# Automatic soldering gantry for joining leads to small boards

**Who and why**
- Small electronics subcontractors solder loose leads to panels of small boards by hand. It is slow, and the joints vary.
- They need one floor-standing machine that one operator can feed.

**What it must do**
- Solder at least 800 boards an hour, two joints each.
- Hold 50 loaded boards waiting ahead of soldering. Empty fixtures come back to the loading end without being carried.
- Let the operator load and unload outside the reach of the hot tools.
- Put the soldering tip within 0.4 mm of its place on the pad.
- Keep the tips clean without the operator.
- Carry 3 kg of further tooling on the working head.

**What it must fit**
- Panels 172 x 28 x 1.6 mm: eight boards in a row at 21 mm pitch. Each board takes two 1.8 mm leads on pads 6 mm apart.
- Solder wire from 0.6 to 1.2 mm.
- Single-phase 220 V, 1,200 W at most; shop air at 0.4 to 0.5 MPa.

**Where it stands**
- Floor space 2,800 x 1,350 mm, loose leads aside.
- Work height 800 to 1,050 mm, for standing.
- At most 350 kg, rolled into place by two people; floors up to 10 mm out of level.
- Indoors, among flux and solder spatter.
- One emergency stop cuts drives, heat and air.

**Making and money**
- 60 machines a year, at a build cost under 9,000 euros.
- The maker is a sheet-metal and light machining shop. It folds up to 1,250 mm long and has no budget for press tools or moulds.

**Design reasoning**

## What 800 boards an hour means

I allow 3 s for a joint, with its move and wire feed, and 5 s per fixture for changing it and cleaning the tips. A pallet with two panels holds 16 boards, so 32 joints.

The cleaning place lies about 320 mm from the nearer row. At 400 mm/s and 2 m/s² that trip takes 1 s, which sets the travel speed.

The moving masses are estimates: 6 kg on the vertical slide with the 3 kg of tooling, 16 kg on the cross slide with feeders and two 1 kg spools, and 25 kg for the whole bridge.

## The main choices

| Question | Chosen | Rejected, and why |
|---|---|---|
| How work arrives | Pallets on a chain conveyor | Trays under the gantry: hands go where the irons move |
| How pallets return | Upside down, under the working run | Beside it: 420 mm more on 1,205 mm of depth breaks the 1,350 limit |
| Irons | Two, 84 mm apart | One: 32 x 3 + 5 = 101 s a pallet, 570 boards an hour |
| Axis drive | Toothed belt, 100 mm a turn, 240 rpm | Screws of 5 mm lead: 4,800 rpm, too fast for a stepper; long-lead screws cost more |
| Depth axis | One motor and a cross shaft | Two motors: another driver, and squaring by software |

Two irons need 16 x 3 + 5 = 53 s a pallet, about 1,090 boards an hour. Their spacing is four board pitches, so each iron solders its own half of a row.

## A loop that carries pallets both ways up

Two 08B chains of 360 links carry twenty pallets, one every 18 links (228.6 mm). The shafts stand 2,057 mm apart. The station is the fifth stop from the left shaft, so four pallets wait between that shaft and the station. Four more pallets would add 457 mm and break the length limit.

Acetal shoes slide on polyethylene rails above and hang from aluminium lips below. At the right end, short entry rails on the tension plates take over the shoes as they leave the sprocket. They move with the shaft, so chain slack doesn't matter there. Jack screws take up 42 mm, or 84 mm of the 4,572 mm chain.

About 48 kg moves. At a friction of 0.2 and 0.5 m/s² that is 118 N on a 73 mm radius, or 9 N m. The motor gives 3.3 N m at speed, and through the 10:1 worm at 80 % that makes 26 N m.

About 48 kg also overhangs the left stands. Put at the shaft, 855 mm out, on two 30 x 120 beams taken at half their solid stiffness, it bends them 0.3 mm if the stands hold them level, and 0.6 mm if the beams can turn there.

## Putting the tip on the pad

A chain can't place a pad to 0.4 mm. It stops 1.5 mm short, and an air cylinder lifts a round and a relieved pin into two bushes. Their tapered noses catch an error of 2.5 mm. Slots let the pallet float 1.5 mm, so the pins shift one pallet and not the chains.

The clearances add up at a panel's end: pin 0.03, dowel 0.025, pocket 0.1, and 0.08 from turning. That makes 0.24 mm and leaves 0.16 for the gantry and for machining errors of pallets and panels, which have yet to be summed.

Each iron floats 4 mm on a small slide. Its spring has a rate of 81,500 x 0.6⁴ / (8 x 5.4³ x 12) = 0.7 N/mm and presses with 2.8 to 5.6 N. With the iron's own weight the tip presses with about 8 N at most, so height errors don't crush a pad.

## Forces on the axes

All axes share one extruded channel, a 15 mm profile rail with two blocks, and a 15 mm belt. A 2 N m stepper keeps six tenths of its torque at speed: 1.2 N m / 15.9 mm = 75 N.

| Axis | Stroke, mm | Needs | Has |
|---|---|---|---|
| X, across | 400 | 16 x 2 = 32 N, plus friction | 75 N |
| Y, depth | 510 | 25 x 2 = 50 N, plus friction | 75 N |
| Z, vertical | 100 | 6 x 9.81 = 59 N to hold | 75 N; brake 126 N |

Z has 16 N left. If friction takes 10 N of that, a full load is lifted at about 1 m/s².

The tips hang 205 mm in front of the bridge. All 16 kg taken there gives 32 N m. The X blocks carry about 45 N m each in roll. On Y, with blocks 84 mm apart, one side alone would see 380 N a block, and about 120 N more from the bridge's weight, which is small beside the 5,600 N that such a block bears at rest.

The 10 mm cross shaft is 294 mm long. At half the Y torque it twists by about 0.05 mm at the belt.

## Soft wire and dirty tips

The feeders ride on a mast above the Z axis. From the cabinet, soft solder would have to be pushed through a tube along both cable chains. A knurled 19 mm roller pushes with 0.3 N m / 9.5 mm = 32 N, less if the wire slips. Each wire size needs its own guides, bored 0.2 mm over; the model has only those for 1.2 mm. A wheel turned by the wire reports jams.

The tips dip 26 mm through a loose lid into a cup, where air jets blow them clean.

## Pieces, materials, processes

| Family | Material | Process, and what it asks |
|---|---|---|
| Cabinet frame | S235 tube 40 x 40 x 2 | Sawn, welded: square ends |
| Panels, doors | DC01, 1.5 mm | Laser, folded: open corners |
| Guards, shelf | Stainless 304, 1.5 mm | Laser, folded: shelf in two lengths for the 1,250 mm folder |
| Module beams | 6063 | One extrusion, 2.8 m a machine: 167 m a year share one die |
| End blocks, carriages, mounts | 6061 | Milled in two or three set-ups |
| Head, saddle and feeder plates | 6061 | Laser-cut, drilled in jigs |
| Shafts | C45 | Bright bar, turned or sawn |
| Pallet bases and nests, 1,200 of each a year | Phenolic | Routed flat; stands heat |
| Lead combs | Silicone | Steel-rule die: one flat outline |

Motors, reducer, rails, belts, chains, bearings, irons, heater controller and switchgear are bought.

## Power, stop and cables

The irons' controller takes 400 W. The 600 W and 75 W supplies draw about 750 W at 90 %, so the total is 1,150 W.

The stop button drops a contactor that cuts drives, heaters, the Z brake's supply and the valves. The brake falls in and a dump valve lets the air out.

Eight cables run through the Y chain, and six go on through the X chain.

## Building and servicing it

1. Weld and coat the cabinet; fit feet and casters.
2. Bolt on posts and conveyor stands; insert the back plate, wired on the bench.
3. Lower the complete conveyor between its stands; fit the guards and the shelf.
4. Clamp the left Y module as the datum and lay the right one on. Add the bridge and run it from end to end, then tighten the right side.
5. Add Z, irons, feeders, cable chains, heater controller, pendant and doors; close the rear panel last.

The rear panel comes off with six screws. Cup and lid lift out by hand.

## Check against the brief

The hood, the extractor, the safety relay with its second contactor, the sensor for work left on pallets and the two legs named below must be worked out before release; their cost and weight come on top of these figures.

| Target | Verdict |
|---|---|
| 800 boards an hour | To be tested; 1,090 if a joint takes 3 s |
| 50 boards waiting | Met: 64, when pallets are loaded from the one over the left shaft on; from the first stop on, 48 just after a step |
| Fixtures return | Met: the chains bring all twenty back |
| Loading outside the irons' reach | Met: about 180 mm clear at the third stop from the left shaft; unloading about 220 mm clear at the third stop after soldering |
| Tip within 0.4 mm | To be tested; the pallet uses 0.24 |
| Clean tips | To be tested |
| One operator | To be timed: 72 s a pallet at 800 boards an hour, for two panels, 32 leads and unloading |
| Flux and spatter | Not shown: a phenolic plate shields the shelf, but rails and belts have no covers; a trial must tell if they need them |
| Air, 0.4 to 0.5 MPa | Met for the pins: 126 N at 0.4 MPa, to shift a 2 kg pallet |
| 3 kg of tooling | Holding met: 59 of 75 N. Lifting isn't shown: 10 N of friction would leave 6 N, so mass and friction must be measured before release. An 8 mm tooling plate goes under the head plate's four upper M5 screws, 96 x 46 mm apart, which are then 25 mm long instead of 16 |
| Panels and leads | Leads met: 1.5 mm slits 6 mm apart grip them. Panels open: the 172.2 x 28.2 mm pockets want one corner cut by 8 mm and the others rounded by 3.5 mm; ask the buyer, or relieve the pockets |
| Wire 0.6 to 1.2 mm | Met at 1.2 mm, with a 1.3 mm needle; guides for thinner wire must be added |
| 1,200 W | To be measured with the extractor; 1,150 W without it |
| 2,800 x 1,350 mm | Met: 2,508 with the chain fully taken up, x 1,205; the hood may add 145 mm of depth |
| Work height, 800 to 1,050 mm | Met: 920 mm |
| 350 kg, on wheels | Estimated at 260 kg, to be weighed and rolled by two people; three of the four 120 kg casters would carry 350 |
| Floor 10 mm out | Met: the feet screw out 12 mm |
| Emergency stop | Missed: it cuts drives, heat and air, but through a plain relay and one contactor, so one welded contact keeps the power on. A certified safety relay and a second contactor in series must be added; the model doesn't have them |
| 9,000 euros | Not costed: a priced parts list is still needed; belts, steppers, the single Y motor and tool-free sheet parts serve it |

The trade-offs I accept, save those marked as missed or open:
- Missed: the gantry is open, and the model has neither a hood nor fume extraction. It needs a hood with an interlocked door, pallet openings, still to be worked out, that keep hands off the irons and don't trap them, and an extractor. The supplies' ratings leave only 50 W for that, so the real draw must be measured before one is chosen.
- Open: work that isn't unloaded turns over at the right end, and no sensor prevents it. One that stops the conveyor must be added before that end.
- Missed: roughly 80 kg on the left end would tip the machine. A leg with a levelling foot must stand outside each beam there, clear of the returning pallets; the model has no such legs.
- The direct belt drive gives the Y motor more than 100 times its rotor's inertia, so the controller rounds off its ramps over 0.05 s. That adds as much to each move, within the 3 s and 5 s allowed, if a trial shows that the axis settles.
- The irons reach only 20 mm into the rear half of a pallet.
- Open: the pendant and the foot switch have the same kind of socket, so their plugs can be swapped. One must get a socket with another number of pins.

design.py (build123d, millimetres) builds the pieces and their assembly, and ends with product, the parts list, where each made piece names the folder of its shop programs. Its other words: bodies: what moves as one, the first standing still; joins: how the copies of a body hold; joints: a tree, each at 0 in the pose drawn; stops: copies that meet at the end of a range; loops: pins that close a linkage; couples: gears, screws, belts and cables; springs: their two ends; cables: drawn only; order: each copy with the way it comes from, and how far; show: about six seconds of the product at work; yearly: how many are made in a year; spec: the ratings, loads, sizes and flows of such a product; drives: what moves each axis; tools: tool points with their payload. Part 1 of 5:

FILE: design.py
"""Inline twin-iron soldering gantry with circulating pallets."""

import cmath
import math
from contextlib import contextmanager

from build123d import *


# ---------------------------------------------------------------- sizes

CLEAR = {3: 3.4, 4: 4.5, 5: 5.5, 6: 6.6, 8: 9, 10: 11}  # clearance holes, ISO 273
PITCH = {3: 0.5, 4: 0.7, 5: 0.8, 6: 1, 8: 1.25, 10: 1.5, 16: 2}
SHEET = 1.5  # folded panels, doors and guards; the inside radius is the same
SIDES = (-1, 1)


def grid(a, b, at=(0, 0)):
    """Four points, a and b to each side of at."""
    return [(at[0] + i * a, at[1] + j * b) for i in SIDES for j in SIDES]


def ring(radius, count, start=0.0):
    """Points evenly round a circle."""
    turns = [math.radians(start + 360 * k / count) for k in range(count)]
    return [(radius * math.cos(t), radius * math.sin(t)) for t in turns]


# Cabinet
CAB_W, CAB_D = 900, 1000
TUBE, TUBE_WALL, TUBE_R = 40, 2, 3
PAD_Z, PAD_T, DECK_Z, DECK_T = 100, 10, 650, 5
FRAME_X, FRAME_Y = (CAB_W - TUBE) / 2, (CAB_D - TUBE) / 2
FRAME_H = DECK_Z - DECK_T - PAD_Z - PAD_T
FRAME_Z = PAD_Z + PAD_T + FRAME_H / 2
FLOOR_Z = PAD_Z + PAD_T + 35
OPEN_H, OPEN_FRONT, OPEN_SIDE = FRAME_H - 2 * TUBE, (CAB_W - 3 * TUBE) / 2, (CAB_D - 3 * TUBE) / 2
DOOR_GAP, DOOR_LIP, PULL_IN = 2, 15, 46
HINGE_Z, HINGE_HOLE, HINGE_T = (-139, 139), 14, 6
HINGE_ROWS = (-15, 15)
CATCH_HOLES, RIVET_HOLE = [(2, -16), (2, 16)], 6.1
DOOR_STUD, FLOOR_STUD, FRAME_STUD = (35, 190), (110, 60), (-250, -120)  # earth studs: beside a hinge and down, inside that door, by the back plate
RECESS_AT, RECESS_W, RECESS_H, RECESS_D = (153, 102), 196, 140, 22
BUTTONS = {"start": (-52, 22), "stop": (5, 22), "reset": (62, 24), "run": (62, -38), "key": (5, -36), "jack": (-55, -46), "pendant": (-55, -14)}
FAN_AT, FAN_HOLES = (99, -151), grid(71.5 / 2, 71.5 / 2)  # 80 mm fan
RATING_AT, RATING_HOLES = (333, -183), grid(43, 25)
POCKET_AT, POCKET_W, POCKET_H, POCKET_D = (-16, 50), 218, 200, 80
REGULATOR_AT, REGULATOR_HOLES = (-10, -40), [(-17, 0), (17, 0)]
AIR_HOLE, LEAD_HOLE = (-70, -40), (-108, 194)
GLAND_AT, SWITCH_AT, SWITCH_PEG = (250, 100), (150, 425), (0, 22)  # the mains cord's gland in the floor, and the main switch on the deck
REAR_ROWS, REAR_STUD = (-160, 160), (-60, -150)
BOND_STUDS = {"rear panel": (-60, 380), "conveyor": (-192, 370), "post": (-216, 400)}  # on the rear floor
BEAM_BOND, POST_BOND = (-150, -45), (430, 710)
CASTER_AT, CASTER_HOLES = (12, 125), grid(21, 31)  # inward from the foot
CASTER_TURNS = {-1: 270, 1: 180}
POST, POST_H, POST_X, POST_Y = 80, 310, 280, (-420, 410)
POST_BORES = grid(20, 20)
CAP_T, TOE_X, TOE_HOLES, CAP_SIDE_HOLES = 15, 32, (-7, 7), [(-33, 9), (33, 9)]
DECK_HOLE, DECK_GROMMETS = 36, {"bundle": (-357, -360), "heater": (-120, -370), "rear": (-190, 435), "cup": (70, -300)}

# Electrical back plate
PLATE_W, PLATE_H, PLATE_T = 740, 420, 5
PLATE_HOLES = grid(255, 198)
DRIVER_Z = 110
DRIVERS = {"Axis driver": ((34, 76, 118), (30, 90, 150)), "Conveyor driver": ((53, 98, 150), (220,)), "Feeder driver": ((21, 55, 86), (285, 330))}
SUPPLY_AT, SUPPLY_SIZE = (228, -115), (215, 50, 135)
FILTER_AT, FILTER_SIZE = (75, -115), (50, 40, 100)
VALVES_AT, VALVES_SIZE = (-320, DRIVER_Z), (46, 50, 110)
DIN_AT, DIN_L, DIN_HOLES = (-170, -115), 340, (-160, 160)
EARTH_AT = (-340, -185)
DIN_SIZES = {"Breaker": (36, 82, 74), "Contactor": (45, 78, 92), "Relay": (16, 78, 66), "Control supply": (40, 110, 102), "Terminal row": (66, 50, 46)}
DIN_UNITS = {"breaker": ("Breaker", -130), "contactor": ("Contactor", -80), "stop relay": ("Relay", -40), "brake relay": ("Relay", -20),
             "24 V": ("Control supply", 25), "terminals": ("Terminal row", 105)}
BOARD_AT, BOARD_W, BOARD_H, BOARD_T, BOARD_LIFT = (-145, DRIVER_Z), 180, 110, 1.6, 10
BOARD_HOLES = [(x, y) for x in (-85, 0, 85) for y in (-38, 38)]
MOTORS = ("X", "Y", "Z", "conveyor", "left feeder", "right feeder")  # in the order of their drivers
BOARD_SOCKETS = {**{motor: (28 * (k - 2.5), 47) for k, motor in enumerate(MOTORS)},
                 **{name: (x, -47) for name, x in dict(supply=-72, fan=-57, outputs=-42, pendant=-20, homes=10, station=30, wire=48, buttons=68).items()}}

# Linear modules: x along the travel, z toward the carriage, origin level with the pulleys
BEAM_W, BEAM_TOP, BEAM_BASE, BEAM_FLOOR, RAIL_SEAT = 48, 20, -28, -5, -7
BELT_WAY = (-19, -12)  # clears the returning belt and its teeth by 1.2 at least
AXLE_D, AXLE_SLOT, TENSION_SCREWS = 10, (16.2, 10.2), [(-18, 0), (18, 0)]  # the idlers move 3 each way
BEAM_PORTS = grid(20, 15.5)
END_L, END_H, SIDE_T = 62, 60, 2
NEMA23 = grid(47.14 / 2, 47.14 / 2)
NEMA17 = grid(31 / 2, 31 / 2)
NEMA34 = grid(69.6 / 2, 69.6 / 2)
ROTOR_CORES = {42: (22, 10, 26), 57: (30, 16, 56), 86: (46, 22, 62)}  # by frame size: diameter and ends
PULLEY_TEETH, BELT_PITCH, BELT_W, BELT_IN, BELT_T = 20, 5, 15, 15.35, 2  # HTD 5M
RAIL_PITCH, RAIL_H, BLOCK_L, BLOCK_TOP = 40, 10, 42, RAIL_SEAT + 16  # MGN15C
BLOCK_X, BLOCK_HOLES = (-42, 42), grid(10, 12.5)
CARRIAGE_L, CARRIAGE_W, CARRIAGE_TOP, LEG_END = 160, 60, 42, 72
BUFFER_T = 5
STOP_L, STOP_FOOT, STOP_BUFFER_T, STOP_HOLES = 22, 5, 10, [(11, -11), (11, 11)]
BEARING_SEAT, SPIGOT = 18, 2  # a motor mount's spigot stands in the bearing's bore
CARRIAGE_ROWS, CARRIAGE_HOLE, WING_HOLE = (-66, -20, 20, 66), 24, 48
CLAMP_HOLES, CLAMP_GROOVES = [(0, -11.5), (0, 11.5)], [BELT_PITCH * (k - 4.5) for k in range(10)]
CLAMP_T, CLAMP_SEAT, BLOCK_SEAT = 6, 34.5, 30.6  # the seats are those of the screw heads in a carriage
MOUNT_FROM, MOUNT_L, MOTOR_L = BEAM_W / 2 + SIDE_T, 62, 96
COUPLING_IN, SHAFT_IN = 23, 26  # from the motor's face
MOUNT_WINDOW, COUPLING_SCREW, SLEEVE_SCREW = (26, 34, 7), (9, 10), (7.5, 6.5)
MOTOR_FACE = MOUNT_FROM + MOUNT_L
# beam, first and last rail hole, the carriage's end places and its place as it stands, ends with a stop block, ends with a buffer pad,
# home switch, motor mount, motor, its screws
MODULES = {
    "Y": dict(length=930, rail=(-190, 450), ends=(-130, 380), at=370, blocked=(-1,), padded=(1,), home=440, mount=MOUNT_L, motor=MOTOR_L, screw=80),
    "X": dict(length=660, rail=(-235, 285), ends=(-175, 225), at=-134, blocked=SIDES, padded=SIDES, home=-242, mount=MOUNT_L, motor=MOTOR_L, screw=80),
    "Z": dict(length=270, rail=(-120, 120), ends=(-50, 50), at=50, blocked=(), padded=SIDES, home=115, mount=40, motor=131, screw=55),
}

# Gantry
Y_Z = DECK_Z + POST_H + CAP_T - BEAM_BASE
BRIDGE_Y, BRIDGE_Z = MODULES["Y"]["at"], 1105
RISER_Z = Y_Z + CARRIAGE_TOP
RISER_H, RISER_BACK = 80, 14
RISER_FOOT = [(s * CARRIAGE_HOLE, y) for s in SIDES for y in (-20, 66)]
BEAM_SCREWS = [(-18, 0), (18, 0)]
HEAD_X, SADDLE_T, Z_Z = MODULES["X"]["at"], 10, 1190
Z_Y = BRIDGE_Y - CARRIAGE_TOP - SADDLE_T + BEAM_BASE
SADDLE_SCREWS, BRACKET_SCREWS = grid(9, 40) + [(-9, 150), (9, 150)], [(11, 178), (11, 202)]
CROSS_FROM, CROSS_TO = -POST_X + MOTOR_FACE + MOTOR_L + 15, POST_X - MOTOR_FACE + COUPLING_IN - 2
TRAY_X, TRAY_W, TRAY_Y, RISER_HOLE_Y = (-310, 340), 56, BRIDGE_Y + END_H / 2 + 1, 37
CHAIN_W, CHAIN_H, CHAIN_PITCH, CHAIN_BAR, CHAIN_TURN = 38, 24, 32, 2.5, 34  # cable chains; the last is what a link turns at most
CHAIN_HOLES = [(CHAIN_PITCH / 2, s * 8) for s in SIDES]
X_CHAIN_FROM, X_CHAIN_Y, X_CHAIN_Z, CHAIN_DROP = -256, TRAY_Y + 31, RISER_Z + RISER_H + SHEET, 47
Y_CHAIN_X, Y_CHAIN_FROM, Y_CHAIN_Z, Y_CHAIN_TO, ARM_T = -357, -205, 961, 520, 4

# Iron head: origin on the cross rod
HEAD_T, ROD_D, ROD_OUT, ROD_Z, BAR_L = 8, 12, 25, 1147, 224
HEAD_Y = Z_Y - CARRIAGE_TOP - HEAD_T
BAR_HOLES = grid(17, 13)
IRON_X, IRON_Y, IRON_D, TIP_Z, FLOAT = (-73, 11), -50, 20, -157, 4
SLIDE_FACE, SLIDE_Z, SLIDE_RAIL_HOLES = -18, -52, (-63.5, -43.5)  # MGN9C
SLIDE_HOLES = grid(7.5, 5, (0, SLIDE_Z))
CLAMP_BACK, GUIDE_Y = SLIDE_FACE - 10, -32
CLAMP_SIDE, CLAMP_WALL = 13, 9
ARM_FROM, ARM_TO = (-34, -86), (-82, -118)  # the needle arm, on the side of the clamp

# Mast and feeders: x outward from the mast, z from the feed roller
MAST_Z = Z_Z + MODULES["Z"]["length"] / 2 + END_L
MAST_IN, MAST_T, MAST_D, MAST_H, BASE_T = 25, 6, 80, 200, 8
MAST_FOOT_HOLES, SPOOL_AT, CLIP_AT = (10, 50), (30, 190), (12, 20)
SPOOL_D, SPOOL_L, SPOOL_R, SPOOL_TURN, SPOOL_TIP = 12, 72, 24, 15, 24
FEEDER_Y, FEEDER_Z, FEEDER_W, FEEDER_T = 22, 68, 76, 8
FEEDER_EDGE_HOLES, COVER_HOLES, FEED_PLUG_Y = (-55, 35), (-12, 28), 22
ROLLER_X, ROLLER_D, IDLER_D, WIRE_Y = 28, 19, 13, -12
NIP_X, WIRE_D = ROLLER_X + ROLLER_D / 2, 0.9  # the middle of the wires that it feeds, 0.6 to 1.2
WIRE_X, IDLER_X = NIP_X + WIRE_D / 2, NIP_X + IDLER_D / 2
LEVER_AT, LEVER_Y, LEVER_T, SPRING_Z, SPRING_POST_AT = (54, 22), -4, 7.8, -22, (72, -30)
GUIDES = (42, -24, -59)  # two nozzles and the tube's fitting; the wire runs downward, and meets a funnel at each
JAM_HUB, JAM_BITE = 16, 0.4
JAM_AT, JAM_SENSOR_AT, JAM_LEAD_AT, AMPLIFIER_AT = (NIP_X + JAM_BITE - JAM_HUB / 2, -41), (7, -41), (7, -27), (22, -61)

# Conveyor
CONV_Y, CONV_W, CONV_Z, AXLE_Z = 155, 420, 790, 798
SIDE_W, SIDE_H, SIDE_X = 30, 120, (-1178, 728)
SIDE_SLOTS = (-45, -15, 15, 45)
LINK, TEETH, PALLETS, PALLET_LINKS = 12.7, 36, 20, 18  # 08B chain
INDEX = PALLET_LINKS * LINK
WRAP = TEETH * LINK / 2
CENTRES = PALLETS * INDEX / 2 - WRAP
RUN_PLACES = [(k * INDEX, 0) for k in range(PALLETS // 2 - 1)]  # the pallets of one straight
DRIVE_X, PAST_STOP = -1240, 40
TO_STOP = round((INDEX - PAST_STOP) * 180 / WRAP, 2)
IDLE_X, STATION_X = DRIVE_X + CENTRES, DRIVE_X + 5 * INDEX
CHAIN_Y, BUSH_Y, BUSH_SEAT = (-105, 105), (-70, 70), 14.97  # the seats are reamed 0.05 under the bushes
KEY_Y, TOOTH_TIP, SHOE_Y = (-115, 115), 76.4, 188
NIP_TIE, NIP_SCREWS = 200, (215, 228)  # from each shaft to the tie that carries its nip guards, and to the two places of their set screw
TIE_X, STAND_X, STAND_SLOTS = (DRIVE_X + NIP_TIE, -650, -260, STATION_X + 38, 280, IDLE_X - NIP_TIE), (-385, 385), (-45, 15)
RAIL_X, WEAR_SEAT, LEAD_WAY_X = (-1105, -665, -225, 215, 655), 16, DECK_GROMMETS["rear"][0]
END_T, GUARD_OUT, END_GUARD_W, END_GUARD_Y = 12, {-1: 210, 1: 196}, 530, 195
DRIVE_BOLTS = [(x, z) for x in (104, 158) for z in SIDE_SLOTS] + [(72, -45), (72, 45)]
IDLE_BOLTS, TAKE_UP, TAKE_UP_SLOT = [(-100, -45), (-100, 45)], 42, 80  # takes up 2 % of the chain
TONGUE_AT, TONGUE_HOLES = (-127, SIDE_SLOTS[1]), [(-20, 0), (20, 0)]
ENTRY_X, ENTRY_HOLES = (-84, -8), [(-52, -46), (-20, -46)]
ENTRY_NOSE = -34  # the lip begins where a toe's tip arrives as its pallet hangs plumb
KEEPER_HOLES = [(-40, SIDE_SLOTS[3]), (40, SIDE_SLOTS[3])]
CHEEK_T, CHEEK_HOLES = 8, [(0, 30), (0, 125)]
FLANGE_BOLTS, INSERT_SCREW = [(-45, 0), (45, 0)], [(0, 29.3)]  # UCFL204
REDUCER_BOLTS, REDUCER_OUT, WORM_UP, WORM_FACE, REDUCTION = grid(38, 38), 51, 40, 70, 10
JACK_X, JACK_HOLES = -66, (0, 30)
SHEET_SHORT, SHEET_LONG, SHEET_ROWS = 138, 265, (-50, 50)
PALLET_L, PALLET_W, SHOE_R, CARRIER_R, BASE_R, PALLET_R = 214, 400, 83, 92, 100, 110
TOE_T, PALLET_FLOAT, DRIVE_SLOT, DRIVE_SEAT, DRIVE_PLAY = 5, 1.5, 6.4, 11, 0.2
RETURN_LIP, LIP_T, LIP_W = AXLE_Z - SHOE_R - TOE_T - CONV_Z, 3, 7
NEST_T, NEST_ROWS, NEST_SCREWS, POCKET_DEPTH = 12, (-95, -25), [(-93, -55), (93, -55)], 1.5
BASE_SCREWS, NEST_DOWELS = [(0, -45), (0, 150)], [(0, -88), (0, 11)]
DOWEL_SEAT = {5: 4.98, 8: 7.98}  # reamed
PAD_X, PAD_Y, COMB_Y = 3, 10.5, 19  # from the middle of a board
COMB_L, COMB_T, COMB_SEAT, LEAD_D = 168, 3, 3, 1.8
STRIP_Y, STRIP_H, STRIP_SCREWS = -135, 22, (-95, 95)
WORK_X = [21 * (k - 3.5) for k in range(8)]
LEAD_X = [x + s * PAD_X for x in WORK_X for s in SIDES]
LOCATOR_TOP, LOCATOR_LIFT, LOCATOR_HOLES, PALLET_SENSOR_Y, PALLET_SENSOR_Z = 61, 20, (-18, 18), 140, 82
GUARD_Y, GUARD_X, GUARD_FOOT, GUARD_TOP, GUARD_END = -325, (-1170, 788), (-530, 190), 955, 70
SHELF_Z, SHELF_SEAM, GUARD_SCREW_Z, SHELF_SCREW_Z = 920, -250, 903, 865
GUARD_SCREWS = [-1132 + 313 * k for k in range(7)]
SHELF_SCREWS = [-1145 + 377 * k for k in range(6)]
GUARD_FLANGE, GUARD_FOOT_SCREWS = (-330, 185), (-215, -44, 160)
SHIELD_AT, SHIELD_HOLES = (-40, -135), [(-380, 0), (380, 0)]
CUP_AT, CUP_W, CUP_D, CUP_H, CUP_LIP, CUP_HOLES = (-66, -252), 140, 64, 50, 24, [(-83, 0), (83, 0)]
LID_T, CUP_DIP = 3, 26  # the tips dip so far under the lid's top
LID_Z = SHELF_Z + SHEET + LID_T

# Operator's units
HEATER_AT, HEATER_W, HEATER_D, HEATER_H = (-124, -514), 118, 130, 300
HEATER_KEYS, HEATER_FEET = (-20, 0, 20), grid(46, 46, (0, 71))
HEATER_SCREWS = HEATER_FEET[1::2]  # from under the deck into its rear feet
HOOK_AT, HOOK_T = (-328, 905), 3
HOOK_BOLTS = [(-260, 850), (-260, 925)]
PLUG_AT = (300, 590)

# ---------------------------------------------------------------- features

CUT = Mode.SUBTRACT


def plane(axis, level):
    """The sketch plane square to an axis. Its points are (y, z) on x, (x, z) on y and (x, y) on z."""
    return {"x": Plane.YZ.offset(level), "y": Plane.XZ.offset(-level), "z": Plane.XY.offset(level)}[axis]


def outline(points, radius=0.0):
    """A sketch of a polygon. A point's third number rounds that corner; radius rounds the others."""
    corners = []
    for k, point in enumerate(points):
        here, r = Vector(point[:2]), point[2] if len(point) > 2 else radius
        back, on = ((Vector(points[i][:2]) - here).normalized() for i in (k - 1, (k + 1) % len(points)))
        if r:
            half = math.radians(back.get_angle(on)) / 2
            run = r / math.tan(half)
            corners.append((here + back * run, here + (back + on).normalized() * (r / math.sin(half) - r), here + on * run))
        else:
            corners.append((here,))
    edges = []
    for last, corner in zip(corners[-1:] + corners, corners):
        if (last[-1] - corner[0]).length > 1e-6:
            edges.append(Edge.make_line(last[-1], corner[0]))
        if len(corner) == 3:
            edges.append(Edge.make_three_point_arc(*corner))
    return Face(Wire(edges))


def pad(sketch, axis, a, b, at=((0, 0),), mode=Mode.ADD):
    """Extrudes a sketch from a to b along an axis, once at each point."""
    way = {"x": (1, 0, 0), "y": (0, 1, 0), "z": (0, 0, 1)}[axis]
    faces = [plane(axis, min(a, b)) * Pos(*p) * face for p in at for face in sketch.faces()]
    extrude(faces, abs(b - a), dir=way, mode=mode)


def box_sketch(w, h, r=0.0):
    return outline([(-w / 2, -h / 2), (w / 2, -h / 2), (w / 2, h / 2), (-w / 2, h / 2)], r)


def octagon(size, corner):
    a, b = size / 2, size / 2 - corner
    return outline([(a, -b), (a, b), (b, a), (-b, a), (-a, b), (-a, -b), (-b, -a), (b, -a)])


def hexagon(flats):
    return outline(ring(flats / math.sqrt(3), 6))


def block(x0, x1, y0, y1, z0, z1, mode=Mode.ADD):
    with Locations(((x0 + x1) / 2, (y0 + y1) / 2, (z0 + z1) / 2)):
        Box(abs(x1 - x0), abs(y1 - y0), abs(z1 - z0), mode=mode)


def boss(d, axis, a, b, at=((0, 0),), mode=Mode.ADD):
    pad(Face(Wire.make_circle(d / 2)), axis, a, b, at, mode)


def holes(d, axis, a, b, at=((0, 0),)):
    boss(d, axis, a, b, at, CUT)


def turned(profile, mode=Mode.ADD):
    """Revolves a profile of (radius, z) about z."""
    revolve(Plane.XZ * outline(profile), Axis.Z, mode=mode)


def countersinks(size, place, at, depth):
    """Holes for ISO 10642 screws, down from the plane place."""
    with Locations(*[place.location * Pos(*p) for p in at]):
        CounterSinkHole(CLEAR[size] / 2, 1.12 * size, depth, 90)


def bent(path, t=SHEET):
    """The section of a folded sheet: path is one of its faces, the metal lies to the left, the inside radius is t."""
    points = [Vector(p) for p in path]
    ways = [(b - a).normalized() for a, b in zip(points, points[1:])]
    near, far = [], []
    for point, before, after in zip(points, ways[:1] + ways, ways + ways[-1:]):
        left = Vector(-before.Y - after.Y, before.X + after.X) / (1 + before.dot(after))
        turn = before.cross(after).Z
        radii = (0, 0) if abs(turn) < 1e-6 else (2 * t, t) if turn > 0 else (t, 2 * t)
        near.append((point.X, point.Y, radii[0]))
        far.append((point.X + t * left.X, point.Y + t * left.Y, radii[1]))
    return outline(near + far[::-1])


def pan(w, h, depth, x=0.0):
    """A sheet on y = 0 with four flanges folded toward +y, and open corners."""
    notch = 2 * SHEET + 0.5
    pad(bent([(x - w / 2, depth), (x - w / 2, 0), (x + w / 2, 0), (x + w / 2, depth)]), "z", notch - h / 2, h / 2 - notch)
    pad(bent([(depth, h / 2), (0, h / 2), (0, -h / 2), (depth, -h / 2)]), "x", x - w / 2 + notch, x + w / 2 - notch)


def mirrored(half):
    """A whole outline from its right half."""
    return half + [(-p[0], *p[1:]) for p in half[::-1]]


def slotted(w, h, across, up, voids=()):
    """The section of an aluminium profile with 8 mm slots, and M8 core holes where their lines cross."""
    slot = outline(mirrored([(4.25, -9), (8.25, -5), (8.25, -2.2), (4.1, -2.2), (4.1, 1)]))
    with BuildSketch() as section:
        RectangleRounded(w, h, 2)
        for turn, places, out in ((0, across, h / 2), (180, across, h / 2), (90, up, w / 2), (270, up, w / 2)):
            add([Rot(0, 0, turn) * Pos(p, out) * slot for p in places], mode=CUT)
        with Locations(*[(a, b) for a in across for b in up]):
            Circle(6.8 / 2, mode=CUT)
        for void in voids:
            add(void, mode=CUT)
    return section.sketch


def shifted(points, by):
    return [(a + by[0], b + by[1]) for a, b in points]


# ---------------------------------------------------------------- parts list

PIECES = {}
ALU, PROFILE, ALU_SHEET = "aluminium 6061-T6", "aluminium 6063-T6", "aluminium 5052-H32"
S235, DC01, C45, INOX, PHENOLIC = "mild steel S235", "steel DC01", "steel C45", "stainless steel 304", "phenolic laminate"
WHITE, BLACK, BRIGHT, BROWN = "#dfe2ec paint", "black anodised", "anodised aluminium", "#a4431f plastic"


def thread(d, start, end, male=False, pitch=None):
    return {"male": male, "d": d, "pitch": pitch or PITCH[d], "from": list(start), "to": list(end)}


def tapped(d, axis, a, b, at=((0, 0),)):
    """The threads of a bought piece's holes."""
    point = {"x": lambda p, v: (v, *p), "y": lambda p, v: (p[0], v, p[1]), "z": lambda p, v: (*p, v)}[axis]
    return [thread(d, point(p, a), point(p, b)) for p in at]


def listed(name, **entry):
    PIECES[name] = entry
    return lambda function: function


def made(name, material, finish, **more):
    return listed(name, folder=name.lower().replace(" ", "_"), material=material, finish=finish, **more)


def bought(name, what, material, finish, grams, **more):
    return listed(name, bought=what, material=material, finish=finish, grams=grams, **more)


# ---------------------------------------------------------------- standard parts

SCREWS = {"Cap": "ISO4762", "Button": "ISO7380", "Sunk": "ISO10642", "Set": "ISO4026", "Hex": "ISO4017"}


def make_screw(kind, d, length):
    r, tip = d / 2, min(0.12 * d, 0.6)
    shank = [(0, -length), (r - tip, -length), (r, tip - length)]
    key = {3: 2.5, 4: 3, 5: 4, 6: 5, 8: 6, 10: 8}[d]
    with BuildPart() as p:
        if kind == "Cap":
            head = {3: 5.5, 4: 7, 5: 8.5, 6: 10, 8: 13, 10: 16}[d] / 2
            turned(shank + [(r, 0), (head, 0), (head, 0.9 * d), (0.9 * head, d), (0, d)])
            pad(hexagon(key), "z", 0.45 * d, d, mode=CUT)
        elif kind == "Button":
            head = {3: 5.7, 4: 7.6, 5: 9.5, 6: 10.5, 8: 14}[d] / 2
            turned(shank + [(r, 0), (head, 0), (head, 0.08 * d), (0.9 * head, 0.22 * d), (0.42 * head, 0.55 * d), (0, 0.55 * d)])
            pad(hexagon(0.62 * d), "z", 0.2 * d, d, mode=CUT)
        elif kind == "Sunk":
            turned(shank + [(r, -0.62 * d), (1.12 * d, 0), (0, 0)])
            pad(hexagon(0.62 * d), "z", -0.44 * d, 0, mode=CUT)
        elif kind == "Set":
            turned(shank + [(r, 0), (0, 0)])
            pad(hexagon(r), "z", -min(r, length / 2), 0, mode=CUT)
        else:
            turned(shank + [(r, 0), (0, 0)])
            pad(hexagon(13), "z", 0, 5.3)
    return p.part


def make_ring(bore, d, width):
    """A washer, a roller, or the envelope of a coil spring."""
    with BuildPart() as p:
        boss(d, "z", 0, width)
        holes(bore, "z", 0, width)
    return p.part


def make_nut(d, flats, height):
    with BuildPart() as p:
        pad(hexagon(flats), "z", 0, height)
        holes(d, "z", 0, height)
    return p.part


def make_lock_nut(d, flats, height, over_insert):
    with BuildPart() as p:
        pad(hexagon(flats), "z", 0, height)
        boss(0.88 * flats, "z", height, over_insert)
        holes(d, "z", 0, over_insert)
    return p.part


@listed("Lock nut M3", bought="ISO10511 M3")
def make_lock_nut_m3():
    return make_lock_nut(3, 5.5, 2.4, 4)


@listed("Lock nut M4", bought="ISO10511 M4")
def make_lock_nut_m4():
    return make_lock_nut(4, 7, 3.2, 5)


@listed("Lock nut M6", bought="ISO7040 M6")
def make_lock_nut_m6():
    return make_lock_nut(6, 10, 5.2, 7)


@bought("Thick washer", "washer DIN 6340, 6.4 x 17 x 3, for slots", "steel", "zinc steel", 5)
def make_thick_washer():
    return make_ring(6.4, 17, 3)


@listed("Washer M6", bought="ISO7089 M6")
def make_washer_m6():
    return make_ring(6.4, 12, 1.6)


@listed("Foot nut", bought="ISO4035 M16")
def make_foot_nut():
    return make_nut(16, 24, 8)


@listed("Jack nut", bought="ISO4035 M8")
def make_jack_nut():
    return make_nut(8, 13, 4)


@listed("Nozzle nut", bought="ISO4035 M10")
def make_nozzle_nut():
    return make_nut(10, 16, 5)


def make_dowel(d, length):
    with BuildPart() as p:
        boss(d, "z", 0, length)
        chamfer(p.edges().filter_by(GeomType.CIRCLE), d / 10)
    return p.part


@listed("Nest dowel", bought="ISO2338 5x24")
def make_nest_dowel():
    return make_dowel(5, 24)


@listed("Beam dowel", bought="ISO2338 8x35")
def make_beam_dowel():
    return make_dowel(8, 35)


@listed("Bearing inner ring", bought="BEARING 6900")
def make_bearing_inner_ring():
    return make_ring(10, 13.8, 6)


@listed("Bearing outer ring", bought="BEARING 6900")
def make_bearing_outer_ring():
    return make_ring(14.3, 22, 6)


@listed("Clinch nut", bought="CLINCH M5", material="stainless steel 420", finish="stainless steel")
def make_clinch_nut():  # the hardened kind, made for stainless sheet
    with BuildPart() as p:
        turned([(2.5, -0.9), (3.2, -0.9), (3.2, 0), (4.35, 0), (4.35, 2), (2.5, 2)])
    return p.part


@bought("Slot nut", "T-slot nut M6 for 8 mm slots, with a sprung ball that keeps it where it is set", "steel", "zinc steel", 9, threads=tapped(6, "z", -0.4, -7.6))
def make_slot_nut():
    with BuildPart() as p:
        pad(outline(mirrored([(4.8, -7.6), (7.8, -4.6), (7.8, -2.2), (3.9, -2.2), (3.9, -0.4)])), "x", -8, 8)
        holes(6, "z", -8, 0)
    return p.part


# ---------------------------------------------------------------- cabinet


def square_tube(length):
    pad(box_sketch(TUBE, TUBE, TUBE_R), "z", -length / 2, length / 2)
    inner = TUBE - 2 * TUBE_WALL
    pad(box_sketch(inner, inner, TUBE_R - TUBE_WALL), "z", -length / 2, length / 2, mode=CUT)
    holes(3.4, "y", inner / 2, TUBE / 2, [(0, 60)])  # weld vent


@made("Front upright", S235, WHITE)
def make_front_upright():
    at = [(TUBE / 2 + DOOR_GAP / 2 - HINGE_HOLE, z + row) for z in HINGE_Z for row in HINGE_ROWS]
    with BuildPart() as p:
        square_tube(FRAME_H)
        for axis in "xy":
            holes(RIVET_HOLE, axis, -TUBE / 2, TUBE_WALL - TUBE / 2, at)
    return p.part


@made("Rear upright", S235, WHITE)
def make_rear_upright():
    with BuildPart() as p:
        square_tube(FRAME_H)
        holes(RIVET_HOLE, "y", 0, TUBE / 2, [(0, z) for z in REAR_ROWS])
    return p.part


@made("Cross tube", S235, WHITE)
def make_cross_tube():
    with BuildPart() as p:
        square_tube(CAB_W - 2 * TUBE)
    return p.part


@made("Side tube", S235, WHITE)
def make_side_tube():
    with BuildPart() as p:
        square_tube(CAB_D - 2 * TUBE)
    return p.part


@made("Mullion", S235, WHITE)
def make_mullion():
    with BuildPart() as p:
        square_tube(OPEN_H)
        holes(RIVET_HOLE, "x", -TUBE / 2, TUBE / 2, CATCH_HOLES)
        holes(RIVET_HOLE, "y", 0, TUBE / 2, [(0, z) for z in REAR_ROWS])
    return p.part


@made("Plate post", S235, WHITE)
def make_plate_post():
    with BuildPart() as p:
        square_tube(OPEN_H)
        holes(RIVET_HOLE, "y", -TUBE / 2, 0, [(0, z) for x, z in PLATE_HOLES if x > 0])
    return p.part


@bought("Rivet nut", "blind rivet nut M4, reduced head", "steel", "zinc steel", 1, threads=tapped(4, "z", -3, -10))
def make_rivet_nut():  # drawn without its lip and the fold that setting raises
    with BuildPart() as p:
        turned([(2, -10), (2.8, -10), (RIVET_HOLE / 2, -9.5), (RIVET_HOLE / 2, 0), (2.4, 0), (2.4, -3), (2, -3)])
    return p.part


@bought("Weld nut", "hexagon weld nut DIN 929 M16", "steel", "steel", 28, threads=tapped(16, "z", 0, 13))
def make_weld_nut():
    return make_nut(16, 24, 13)


@bought("Earth stud", "earthing weld stud M4 x 10 with a 12 mm flange", "steel", "steel", 1, threads=[thread(4, (0, 0, 1), (0, 0, 10), True)])
def make_earth_stud():  # masked for the coating
    with BuildPart() as p:
        turned([(0, 0), (6, 0), (6, 1), (2, 1), (2, 9.6), (1.6, 10), (0, 10)])
    return p.part


def stand_places():
    return [(x, CONV_Y + s * (CONV_W / 2 + 20)) for x in STAND_X for s in SIDES]


def post_places():
    return [(s * POST_X, y) for s in SIDES for y in POST_Y]


@made("Deck", S235, WHITE)
def make_deck():
    with BuildPart() as p:
        pad(box_sketch(CAB_W, CAB_D, TUBE_R), "z", -DECK_T, 0)
        holes(CLEAR[8], "z", -DECK_T, 0, stand_places() + [at for post in post_places() for at in shifted(POST_BORES, post)])
        holes(DECK_HOLE, "z", -DECK_T, 0, DECK_GROMMETS.values())
        holes(CLEAR[4], "z", -DECK_T, 0, shifted(HEATER_SCREWS, HEATER_AT))
        holes(5, "z", -DECK_T, 0, [(x, GUARD_Y - 14) for x in GUARD_FOOT_SCREWS])
        holes(22.5, "z", -DECK_T, 0, [SWITCH_AT])
        holes(CLEAR[4], "z", -DECK_T, 0, shifted([SWITCH_PEG], SWITCH_AT))
    return p.part


@made("Foot plate", S235, WHITE)
def make_foot_plate():
    with BuildPart() as p:
        pad(box_sketch(64, 200, TUBE_R), "z", -PAD_T / 2, PAD_T / 2, [(12, 80)])
        holes(17, "z", -PAD_T, PAD_T)
        holes(6, "z", -PAD_T, PAD_T, shifted(CASTER_HOLES, CASTER_AT))
    return p.part


@made("Floor sheet", DC01, WHITE)
def make_floor_sheet():
    with BuildPart() as p:
        pan(CAB_W - 2 * TUBE, OPEN_SIDE, DOOR_LIP)
        holes(20.4, "y", 0, SHEET, [GLAND_AT])
    return p.part


@made("Side panel", DC01, WHITE)
def make_side_panel():
    with BuildPart() as p:
        pan(OPEN_SIDE, OPEN_H, DOOR_LIP)
    return p.part


@made("Pocket panel", DC01, WHITE)
def make_pocket_panel():
    with BuildPart() as p:
        pan(OPEN_SIDE, OPEN_H, DOOR_LIP)
        pad(box_sketch(POCKET_W, POCKET_H, 2), "y", 0, SHEET, [POCKET_AT], CUT)
        holes(16.3, "y", 0, SHEET, [LEAD_HOLE])
    return p.part


@made("Pocket", DC01, WHITE)
def make_pocket():
    with BuildPart() as p:
        pan(POCKET_W + 2 * SHEET, POCKET_H + 2 * SHEET, POCKET_D)
        holes(CLEAR[4], "y", 0, SHEET, shifted(REGULATOR_HOLES, REGULATOR_AT))
        holes(12, "y", 0, SHEET, [AIR_HOLE])
    return p.part


@made("Rear panel", DC01, WHITE)
def make_rear_panel():  # screwed on, as the way into the rear bay; its slots are the air inlet opposite the fan
    with BuildPart() as p:
        pad(box_sketch(CAB_W - 10, OPEN_H + TUBE, 5), "y", 0, SHEET)
        pad(box_sketch(100, 5, 2.5), "y", 0, SHEET, [(s * FRAME_X / 2 + x, 80 + 14 * k) for s in SIDES for x in (-60, 60) for k in range(7)], CUT)
        holes(CLEAR[4] + 0.3, "y", 0, SHEET, rear_screws())
    return p.part


def rear_screws():
    return [(k * FRAME_X, z) for k in (-1, 0, 1) for z in REAR_ROWS]


def door(opening):
    """A door's pan, with x from its hinge line."""
    pan(opening - 2 * DOOR_GAP, OPEN_H - 2 * DOOR_GAP, DOOR_LIP, (opening - DOOR_GAP) / 2)
    holes(CLEAR[4], "y", 0, SHEET, [(HINGE_HOLE, z + row) for z in HINGE_Z for row in HINGE_ROWS])
    pad(box_sketch(34, 98, 1), "y", 0, SHEET, [(opening - PULL_IN, 0)], CUT)


@made("Control door", DC01, WHITE)
def make_control_door():
    with BuildPart() as p:
        door(OPEN_FRONT)
        pad(box_sketch(RECESS_W, RECESS_H, 2), "y", 0, SHEET, [RECESS_AT], CUT)
        holes(76, "y", 0, SHEET, [FAN_AT])
        holes(CLEAR[4], "y", 0, SHEET, shifted(FAN_HOLES, FAN_AT))
    return p.part


@made("Front door", DC01, WHITE)
def make_front_door():
    with BuildPart() as p:
        door(OPEN_FRONT)
        holes(CLEAR[3], "y", 0, SHEET, shifted(RATING_HOLES, RATING_AT))
    return p.part


@made("Side door", DC01, WHITE)
def make_side_door():
    with BuildPart() as p:
        door(OPEN_SIDE)
    return p.part


@made("Button recess", DC01, WHITE)
def make_button_recess():  # 22 mm holes to IEC 60947-5-1, 16 mm for the sockets
    with BuildPart() as p:
        pan(RECESS_W + 2 * SHEET, RECESS_H + 2 * SHEET, RECESS_D)
        for name, (x, z) in BUTTONS.items():
            holes(16.3 if name in ("jack", "pendant") else 22.3, "y", 0, SHEET, [(-x, z)])
    return p.part


@made("Rating plate", ALU_SHEET, BLACK)
def make_rating_plate():
    with BuildPart() as p:
        pad(box_sketch(95, 60, 3), "y", -0.8, 0)
        holes(CLEAR[3], "y", -0.8, 0, RATING_HOLES)
    return p.part


HINGE = "butt hinge 50 x 50, black zinc alloy"


@bought("Hinge frame leaf", HINGE, "zinc", "black paint", 45)
def make_hinge_frame_leaf():
    with BuildPart() as p:
        block(-25, -6, -HINGE_T, 0, -25, 25)
        for s in SIDES:
            block(-6, -1, -HINGE_T, -1, s * 12, s * 25)
            boss(11, "z", s * 12, s * 25, [(0, -HINGE_T)])
        boss(5, "z", -12, 12, [(0, -HINGE_T)])
        countersinks(4, plane("y", -HINGE_T), [(-HINGE_HOLE, z) for z in HINGE_ROWS], HINGE_T)
    return p.part


@bought("Hinge door leaf", HINGE, "zinc", "black paint", 45, threads=tapped(4, "y", 0, -5.3, [(HINGE_HOLE, z) for z in HINGE_ROWS]))
def make_hinge_door_leaf():
    with BuildPart() as p:
        block(6, 25, -HINGE_T, 0, -25, 25)
        block(1, 6, -HINGE_T, -1, -11.9, 11.9)
        boss(11, "z", -11.9, 11.9, [(0, -HINGE_T)])
        holes(5.1, "z", -12, 12, [(0, -HINGE_T)])
        holes(4, "y", -5.3, 0, [(HINGE_HOLE, z) for z in HINGE_ROWS])
    return p.part


@bought("Flush pull", "snap-in flush door pull 42 x 110", "ABS", "chrome", 25)
def make_flush_pull():
    with BuildPart() as p:
        pad(box_sketch(42, 110, 3), "y", -2.5, 0)
        pad(box_sketch(33.8, 97.8, 1), "y", 0, 13)
        for s in SIDES:
            pad(outline([(s * 16.5, SHEET), (s * 17.5, SHEET), (s * 16.5, 8)]), "z", -15, 15)
        pad(box_sketch(30, 90, 4), "y", -2.5, 11.5, mode=CUT)
    return p.part


@bought("Door catch", "magnetic door catch 40 N", "PA6", "white plastic", 20)
def make_door_catch():
    with BuildPart() as p:
        block(0, 14, DOOR_LIP + 1 - TUBE / 2, 10, -23, 23)
        block(-6, 8, SHEET - TUBE / 2, -2, -23, 23)  # the magnet, against the door's face
        holes(CLEAR[4], "x", 0, 14, CATCH_HOLES)
    return p.part


FOOT = "levelling foot M16 x 100 with an 80 mm pad"


@bought("Levelling foot", FOOT, "steel", "chrome", 380, threads=[thread(16, (0, 0, 56), (0, 0, 135), True)])
def make_levelling_foot():
    with BuildPart() as p:
        turned([(0, 8), (41, 8), (41, 20, 4), (14, 40, 6), (8, 42), (8, 134), (7, 135), (0, 135)])
        pad(hexagon(22), "z", 46, 56)
    return p.part


@bought("Foot pad", FOOT, "rubber", "#c8641e plastic", 50)
def make_foot_pad():
    with BuildPart() as p:
        turned([(0, 0), (38, 0), (40, 2), (40, 8), (0, 8)])
    return p.part


CASTER, WHEEL_AT = "swivel caster with a 75 mm polyurethane wheel, 120 kg", (24, -60)


@bought("Caster plate", CASTER, "steel", "zinc steel", 160)
def make_caster_plate():
    with BuildPart() as p:
        pad(box_sketch(58, 80, 6), "z", -3, 0)
        turned([(0, -3), (24, -3), (27, -8), (0, -8)])
        holes(CLEAR[6], "z", -3, 0, CASTER_HOLES)
    return p.part


@bought("Caster fork", CASTER, "steel", "zinc steel", 220)
def make_caster_fork():
    with BuildPart() as p:
        boss(54, "z", -14, -8)
        pad(outline([(-19, -14), (-17, -30), (20, -76, 8), (38, -64, 8), (19, -14)]), "x", -19, 19)
        block(-16, 16, -30, 50, -80, -17, CUT)
        boss(10, "x", -19, 19, [WHEEL_AT])
        for s in SIDES:
            pad(hexagon(13), "x", s * 19, s * 25, [WHEEL_AT])
    return p.part


@bought("Caster wheel", CASTER, "PA6", "#a9bd7c plastic", 150)
def make_caster_wheel():
    with BuildPart() as p:
        side = [(5.05, 15.9), (12, 15.9), (14, 11), (26, 11), (28, 15), (37.5, 15, 6)]
        turned(side + [(r, -z, *rest) for r, z, *rest in side[::-1]])
    return p.part


def grommet(hole, bore, wall):
    turned([(bore / 2, -wall - 2), (hole / 2, -wall - 2), (hole / 2 + 0.7, -wall), (hole / 2, -wall), (hole / 2, 0), (hole / 2 + 2, 0), (hole / 2 + 2, 2), (bore / 2, 2)])


@bought("Deck grommet", "rubber grommet for a 36 mm hole", "rubber", "grey rubber", 5)
def make_deck_grommet():
    with BuildPart() as p:
        grommet(DECK_HOLE, DECK_HOLE - 4, DECK_T)
    return p.part


@bought("Panel grommet", "rubber grommet for a 12 mm hole", "rubber", "black rubber", 1)
def make_panel_grommet():
    with BuildPart() as p:
        grommet(12, 6.6, SHEET)
    return p.part


@bought("Beam grommet", "rubber sleeve grommet for a 20 mm hole", "rubber", "black rubber", 4)
def make_beam_grommet():
    with BuildPart() as p:
        grommet(20, 17, SIDE_W)
    return p.part


@bought("Feeder grommet", "rubber sleeve grommet for a 6 mm hole", "rubber", "black rubber", 1)
def make_feeder_grommet():
    with BuildPart() as p:
        grommet(6, 4, FEEDER_T)
    return p.part


@bought("Cable tie", "cable tie 4.8 wide, cut off at its head", "PA6", "white plastic", 1)
def make_cable_tie():
    with BuildPart() as p:
        pad(box_sketch(28.4, 16.4, 3.2), "x", -2.4, 2.4, [(0.75, 0)])
        pad(box_sketch(26, 14, 2), "x", -2.4, 2.4, [(0.75, 0)], CUT)
        block(-4, 4, 14.5, 20, -3, 3)
    return p.part


@bought("Lead tie", "cable tie 2.5 wide, cut off at its head", "PA6", "black plastic", 1)
def make_lead_tie():
    with BuildPart() as p:
        pad(box_sketch(15, 15, 4), "x", -1.25, 1.25)
        pad(box_sketch(13, 13, 3), "x", -1.25, 1.25, mode=CUT)
        block(-2.3, 2.3, 7, 11.5, -2, 2)
    return p.part


@bought("Mains plug", "moulded mains plug 250 V 10 A with earth pin", "PVC", "black plastic", 35)
def make_mains_plug():
    with BuildPart() as p:
        pad(outline([(0, -6), (22, -8), (30, -17, 4), (48, -17), (48, 17), (30, 17, 4), (22, 8), (0, 6)]), "z", 0, 28)
        pad(box_sketch(1.5, 6.3), "x", 48, 66, [(-7, 9), (7, 9), (0, 21)])
    return p.part


GLAND = "cable gland M20 with lock nut"


@bought("Cable gland", GLAND, "PA6", "black plastic", 12, threads=[thread(20, (0, 0, 0), (0, 0, -10), True, 1.5)])
def make_cable_gland():
    with BuildPart() as p:
        turned([(0, -10), (10, -10), (10, 0), (11, 0), (11, 24, 5), (0, 24)])
        pad(hexagon(24), "z", 0, 5)
        holes(9.2, "z", -10, 24)
    return p.part


@bought("Gland nut", "lock nut M20 x 1.5", "PA6", "black plastic", 3, threads=[thread(20, (0, 0, 0), (0, 0, 6), pitch=1.5)])
def make_gland_nut():
    return make_nut(20, 26, 6)


@bought("Blanking cap", "blanking cap M20 x 1.5", "PA6", "black plastic", 4, threads=[thread(20, (0, 0, 0), (0, 0, -8), True, 1.5)])
def make_blanking_cap():
    with BuildPart() as p:
        turned([(0, -8), (10, -8), (10, 0), (12, 0), (12, 3, 1), (0, 3)])
        block(-6, 6, -0.8, 0.8, 1, 3, CUT)
    return p.part


@bought("Lead gland", "cable gland M16", "PA6", "black plastic", 8, threads=[thread(16, (0, 0, 0), (0, 0, -8), True, 1.5)])
def make_lead_gland():  # grips the conveyor motor's cable inside the wall
    with BuildPart() as p:
        turned([(0, -8), (8, -8), (8, 0), (9, 0), (9, 24, 4), (0, 24)])
        pad(hexagon(19), "z", 0, 4)
        holes(8.2, "z", -8, 24)
    return p.part


@bought("Lead gland nut", "lock nut M16 x 1.5", "PA6", "#c9ccd4 plastic", 2, threads=[thread(16, (0, 0, 0), (0, 0, 5), pitch=1.5)])
def make_lead_gland_nut():
    return make_nut(16, 20, 5)


BARREL_22 = [thread(22, (0, 0, 0), (0, 0, -12), True, 1)]
BARREL_16 = [thread(16, (0, 0, 0), (0, 0, -12), True, 1)]


def button_head():
    turned([(0, -12), (11, -12), (11, 0), (15, 0), (15, 7), (13, 9), (13, 12, 1.5), (0, 12)])


@bought("Green button", "push button head 22 mm, green", "PC", "#14907a plastic", 15, threads=BARREL_22)
def make_green_button():
    with BuildPart() as p:
        button_head()
    return p.part


@bought("Yellow button", "push button head 22 mm, yellow", "PC", "#e8b020 plastic", 15, threads=BARREL_22)
def make_yellow_button():
    return make_green_button()


@bought("Stop button", "emergency stop mushroom head 40 mm, latching", "PC", "#c01830 plastic", 30, threads=BARREL_22)
def make_stop_button():
    with BuildPart() as p:
        turned([(0, -12), (11, -12), (11, 0), (15, 0), (15, 10), (10, 12), (10, 20), (20, 22), (20, 32, 4), (0, 35)])
    return p.part


@bought("Key switch", "key switch head 22 mm with key", "zinc", "black plastic", 45, threads=BARREL_22)
def make_key_switch():
    with BuildPart() as p:
        button_head()
        boss(20, "z", 12, 20)
        pad(outline(mirrored([(4, 20), (4, 26), (11, 28, 3), (11, 46, 6)])), "x", -1.2, 1.2)
    return p.part


@bought("Contact block", "switch contact block 1 NO + 1 NC, 24 V 3 A, with collar", "PA6", "dark grey plastic", 30, threads=[thread(22, (0, 0, 0), (0, 0, 12), pitch=1)])
def make_contact_block():
    with BuildPart() as p:
        boss(29, "z", 0, 14)
        pad(box_sketch(29, 36, 2), "z", 14, 42)
        holes(22, "z", 0, 12)
    return p.part

@bought("Stop contact block", "switch contact block 2 NC, positive opening, 24 V 3 A, with collar", "PA6", "dark grey plastic", 30, threads=[thread(22, (0, 0, 0), (0, 0, 12), pitch=1)])
def make_stop_contact_block():
    return make_contact_block()


@bought("Main switch handle", "rotary handle for a main switch, 22 mm fixing, takes a padlock", "PC", "#c01830 plastic", 60, threads=BARREL_22)
def make_main_switch_handle():
    with BuildPart() as p:
        pad(box_sketch(64, 64, 5), "z", 0, 4)
        turned([(0, -12), (11, -12), (11, 0), (28, 0), (28, 16, 2), (0, 16)])
        pad(box_sketch(12, 54, 4), "z", 16, 32)
        holes(8, "x", -6, 6, [(14, 23)])
        boss(4, "z", -4, 0, [SWITCH_PEG])
    return p.part


@bought("Main switch", "switch disconnector, 2 poles, 230 V 20 A, with covered terminals and a through terminal for earth", "PA6", "dark grey plastic", 120,
        threads=[thread(22, (0, 0, 0), (0, 0, 12), pitch=1)])
def make_main_switch():
    with BuildPart() as p:
        boss(34, "z", 0, 14)
        pad(box_sketch(50, 50, 3), "z", 14, 70)
        holes(22, "z", 0, 12)
    return p.part


@bought("Panel socket", "circular panel socket GX16, keyed, 5 pins", "zinc", "chrome", 14, threads=BARREL_16 + [thread(16, (0, 0, 2), (0, 0, 8), True, 1)])
def make_panel_socket():
    with BuildPart() as p:
        turned([(0, -12), (8, -12), (8, 0), (11, 0), (11, 2), (8, 2), (8, 8), (6.5, 8), (6.5, -3), (0, -3)])
        block(-1, 1, 5.5, 7, -3, 8)
    return p.part


@bought("Socket nut", "lock nut M16 x 1", "brass", "chrome", 4, threads=[thread(16, (0, 0, 0), (0, 0, 4), pitch=1)])
def make_socket_nut():
    return make_nut(16, 19, 4)


@bought("Socket cap", "dust cap for a GX16 socket", "zinc", "chrome", 5, threads=[thread(16, (0, 0, 3), (0, 0, 8), pitch=1)])
def make_socket_cap():
    with BuildPart() as p:
        turned([(0, 8), (8, 8), (8, 3), (9.5, 3), (9.5, 9.5, 1), (0, 9.5)])
    return p.part


@bought("Pendant plug", "circular cable plug GX16, keyed, 5 pins", "PA6", "black plastic", 22, threads=[thread(16, (0, 0, 3), (0, 0, 8), pitch=1)])
def make_pendant_plug():  # drawn in one with its screwed coupling ring
    with BuildPart() as p:
        turned([(0, -2), (6.4, -2), (6.4, 8), (8, 8), (8, 3), (10, 3), (10, 34), (6, 50), (5, 62), (0, 62)])
        block(-1.1, 1.1, 5.4, 7, -2, 8, CUT)
    return p.part


@bought("Fan", "fan 80 x 25, 24 V 2 W", "PBT", "black plastic", 85, threads=tapped(4, "y", 0, 12, FAN_HOLES))
def make_fan():  # its impeller is drawn in one with its frame
    with BuildPart() as p:
        pad(box_sketch(80, 80, 4), "y", 0, 25)
        holes(76, "y", 0, 25)
        boss(34, "y", 2, 25)
        pad(box_sketch(78, 3), "y", 22, 25)
        for k in range(7):
            pad(Rot(0, 0, k * 360 / 7) * outline([(14, -5), (36, -4), (32, 16), (14, 4)]), "y", 8, 10)
        holes(4, "y", 0, 25, FAN_HOLES)
    return p.part


@bought("Fan guard", "wire finger guard for an 80 mm fan", "steel", "chrome", 18)
def make_fan_guard():
    with BuildPart() as p:
        for d in (78, 64, 50, 36, 22):
            boss(d, "y", -3.2, -1.4)
            holes(d - 3.6, "y", -3.2, -1.4)
        for s in SIDES:
            pad(Rot(0, 0, s * 45) * box_sketch(100, 3), "y", -1.6, 0)
        boss(8.5, "y", -1.6, 0, FAN_HOLES)
        holes(CLEAR[4], "y", -1.6, 0, FAN_HOLES)
    return p.part


@bought("Air regulator", "air filter regulator G1/4 with gauge, 0.05 to 0.85 MPa", "aluminium", "dark grey paint", 280, threads=tapped(4, "y", 0, 9, REGULATOR_HOLES))
def make_air_regulator():
    with BuildPart() as p:
        block(-22, 22, 0, 44, -18, 18)
        boss(32, "z", -52, -18, [(0, 22)])  # knob
        boss(36, "z", 18, 80, [(0, 22)])  # bowl
        boss(10, "z", 80, 96, [(0, 22)])  # drain
        boss(34, "y", 44, 62)  # gauge
        boss(14, "x", -38, 38, [(22, 0)])  # push-in fittings
        holes(4, "y", 0, 9, REGULATOR_HOLES)
    return p.part


# ---------------------------------------------------------------- electrics


def case_holes(size, at=(0, 0)):
    return [(at[0], at[1] + s * (size[2] / 2 - 5)) for s in SIDES]


def cased_units():
    """Name, size and place of each unit that is screwed to the back plate."""
    drivers = [(name, size, (x, DRIVER_Z)) for name, (size, xs) in DRIVERS.items() for x in xs]
    return drivers + [("Drive supply", SUPPLY_SIZE, SUPPLY_AT), ("Mains filter", FILTER_SIZE, FILTER_AT), ("Valve block", VALVES_SIZE, VALVES_AT)]


@made("Back plate", ALU, "aluminium")
def make_back_plate():
    with BuildPart() as p:
        pad(box_sketch(PLATE_W, PLATE_H, 5), "y", 0, PLATE_T)
        holes(CLEAR[4], "y", 0, PLATE_T, PLATE_HOLES)
        holes(4, "y", 0, PLATE_T, [h for _, size, at in cased_units() for h in case_holes(size, at)])
        holes(4, "y", 0, PLATE_T, [(DIN_AT[0] + x, DIN_AT[1]) for x in DIN_HOLES] + [EARTH_AT])
        holes(3, "y", 0, PLATE_T, shifted(BOARD_HOLES, BOARD_AT))
    return p.part


def case(size, fins=0):
    """A unit on a flange with two ears, with a terminal strip on its front."""
    w, depth, h = size
    block(-w / 2, w / 2, -2, 0, -h / 2, h / 2)
    block(-w / 2, w / 2, 10 - depth, -2, 10 - h / 2, h / 2 - 10)
    block(-w / 2 + 2, -w / 2 + 14, -depth, 10 - depth, 14 - h / 2, h / 2 - 14)
    for k in range(fins):
        block(w / 2 - 6, w / 2, -12 - 9 * k, -7 - 9 * k, -h / 2, h / 2, CUT)
    holes(CLEAR[4], "y", -2, 0, case_holes(size))


@bought("Axis driver", "closed-loop stepper driver 48 V 6 A with plug-in terminals", "aluminium", "black paint", 280)
def make_axis_driver():
    with BuildPart() as p:
        case(DRIVERS["Axis driver"][0], 6)
    return p.part


@bought("Conveyor driver", "closed-loop stepper driver 48 V 8 A with plug-in terminals", "aluminium", "black paint", 570)
def make_conveyor_driver():
    with BuildPart() as p:
        case(DRIVERS["Conveyor driver"][0], 8)
    return p.part


@bought("Feeder driver", "stepper driver 48 V 2.2 A with plug-in terminals", "aluminium", "black paint", 100)
def make_feeder_driver():
    with BuildPart() as p:
        case(DRIVERS["Feeder driver"][0], 4)
    return p.part


@bought("Drive supply", "enclosed power supply 220 V to 48 V 12.5 A 600 W, fused, with a screwed finger-safe terminal cover", "aluminium", "aluminium", 1200)
def make_drive_supply():
    with BuildPart() as p:
        case(SUPPLY_SIZE)
        pad(box_sketch(4, 70, 2), "y", -41, -38, [(-60 + 12 * k, 0) for k in range(13)], CUT)
    return p.part


@bought("Mains filter", "mains filter 250 V 10 A with finger-safe terminals", "steel", "zinc steel", 220)
def make_mains_filter():
    with BuildPart() as p:
        case(FILTER_SIZE)
    return p.part


@bought("Valve block", "manifold with a dump valve, a pressure switch and two 5/2 solenoid air valves 24 V 3 W, with fittings and silencers", "aluminium", "aluminium", 520)
def make_valve_block():
    with BuildPart() as p:
        case(VALVES_SIZE)
        pad(box_sketch(1, 100), "y", -50, -16, [(-8, 0), (8, 0)], CUT)
    return p.part


@bought("DIN rail", "top-hat rail 35 x 7.5, EN 60715", "steel", "zinc steel", 110)
def make_din_rail():
    with BuildPart() as p:
        half = [(13.5, 0), (13.5, 6.5), (17.5, 6.5), (17.5, 7.5), (12.5, 7.5), (12.5, 1)]
        pad(outline([(-y, z) for z, y in mirrored(half)]), "x", -DIN_L / 2, DIN_L / 2)
        holes(CLEAR[4], "y", -1, 0, [(x, 0) for x in DIN_HOLES])
    return p.part


def rail_unit(w, h, depth):
    """A housing that snaps on the top-hat rail."""
    block(-w / 2, w / 2, 18 - depth, -4, -h / 2, h / 2)
    block(-w / 2, w / 2, -depth, 18 - depth, -h / 4, h / 4)
    block(-w / 2, w / 2, -7.5, -6.5, -17.5, 17.5, CUT)
    block(-w / 2, w / 2, -6.5, -4, -16.9, 16.9, CUT)


@bought("Breaker", "circuit breaker, 2 poles, 230 V C10, finger-safe", "PA6", "white plastic", 220)
def make_breaker():
    with BuildPart() as p:
        rail_unit(*DIN_SIZES["Breaker"])
        block(-15, 15, -84, -74, 0, 7)
    return p.part


@bought("Contactor", "contactor 230 V 12 A, coil 24 V, with a mirror contact, finger-safe", "PA6", "grey plastic", 340)
def make_contactor():
    with BuildPart() as p:
        rail_unit(*DIN_SIZES["Contactor"])
    return p.part


@bought("Relay", "relay with socket, 2 changeovers, 8 A, coil 24 V", "PA6", "#d98a2b plastic", 60)
def make_relay():
    with BuildPart() as p:
        rail_unit(*DIN_SIZES["Relay"])
    return p.part


@bought("Control supply", "rail power supply 220 V to 24 V 3.2 A 75 W, fused", "aluminium", "aluminium", 500)
def make_control_supply():
    with BuildPart() as p:
        rail_unit(*DIN_SIZES["Control supply"])
    return p.part


@bought("Terminal row", "row of twelve finger-safe terminal blocks 2.5 mm2, 24 A, four of them for earth", "PA6", "grey plastic", 110)
def make_terminal_row():
    with BuildPart() as p:
        rail_unit(*DIN_SIZES["Terminal row"])
        holes(3.2, "y", -46, -42, [(5.2 * (k - 5.5), z) for k in range(12) for z in (-7, 7)])
    return p.part


@bought("Board spacer", "hexagon spacer M3 x 10, male and female", "brass", "brass", 2, threads=[thread(3, (0, 0, 0), (0, 0, -5), True), thread(3, (0, 0, 10), (0, 0, 3))])
def make_board_spacer():
    with BuildPart() as p:
        pad(hexagon(5), "z", 0, BOARD_LIFT)
        boss(3, "z", -5, 0)
        holes(3, "z", 3, BOARD_LIFT)
    return p.part


@bought("Earth lug", "ring terminal M4 for the earth wire", "copper", "tin", 1)
def make_earth_lug():
    with BuildPart() as p:
        pad(box_sketch(22, 9, 4.5), "z", 0, 1, [(6.5, 0)])
        holes(4.3, "z", 0, 1)
    return p.part


@bought("Bonding lug", "ring terminal M6 for the earth wire, with teeth that bite through anodising", "brass", "tin", 2)
def make_bonding_lug():  # its teeth are not drawn
    with BuildPart() as p:
        boss(15, "z", 0, 1)
        pad(box_sketch(6, 20, 3), "z", 0, 1, [(0, -10)])
        holes(6.4, "z", 0, 1)
    return p.part


@made("Motion board", "FR4", "green plastic")
def make_motion_board():
    with BuildPart() as p:
        pad(box_sketch(BOARD_W, BOARD_H), "z", 0, BOARD_T)
        holes(3.2, "z", 0, BOARD_T, BOARD_HOLES)
    return p.part
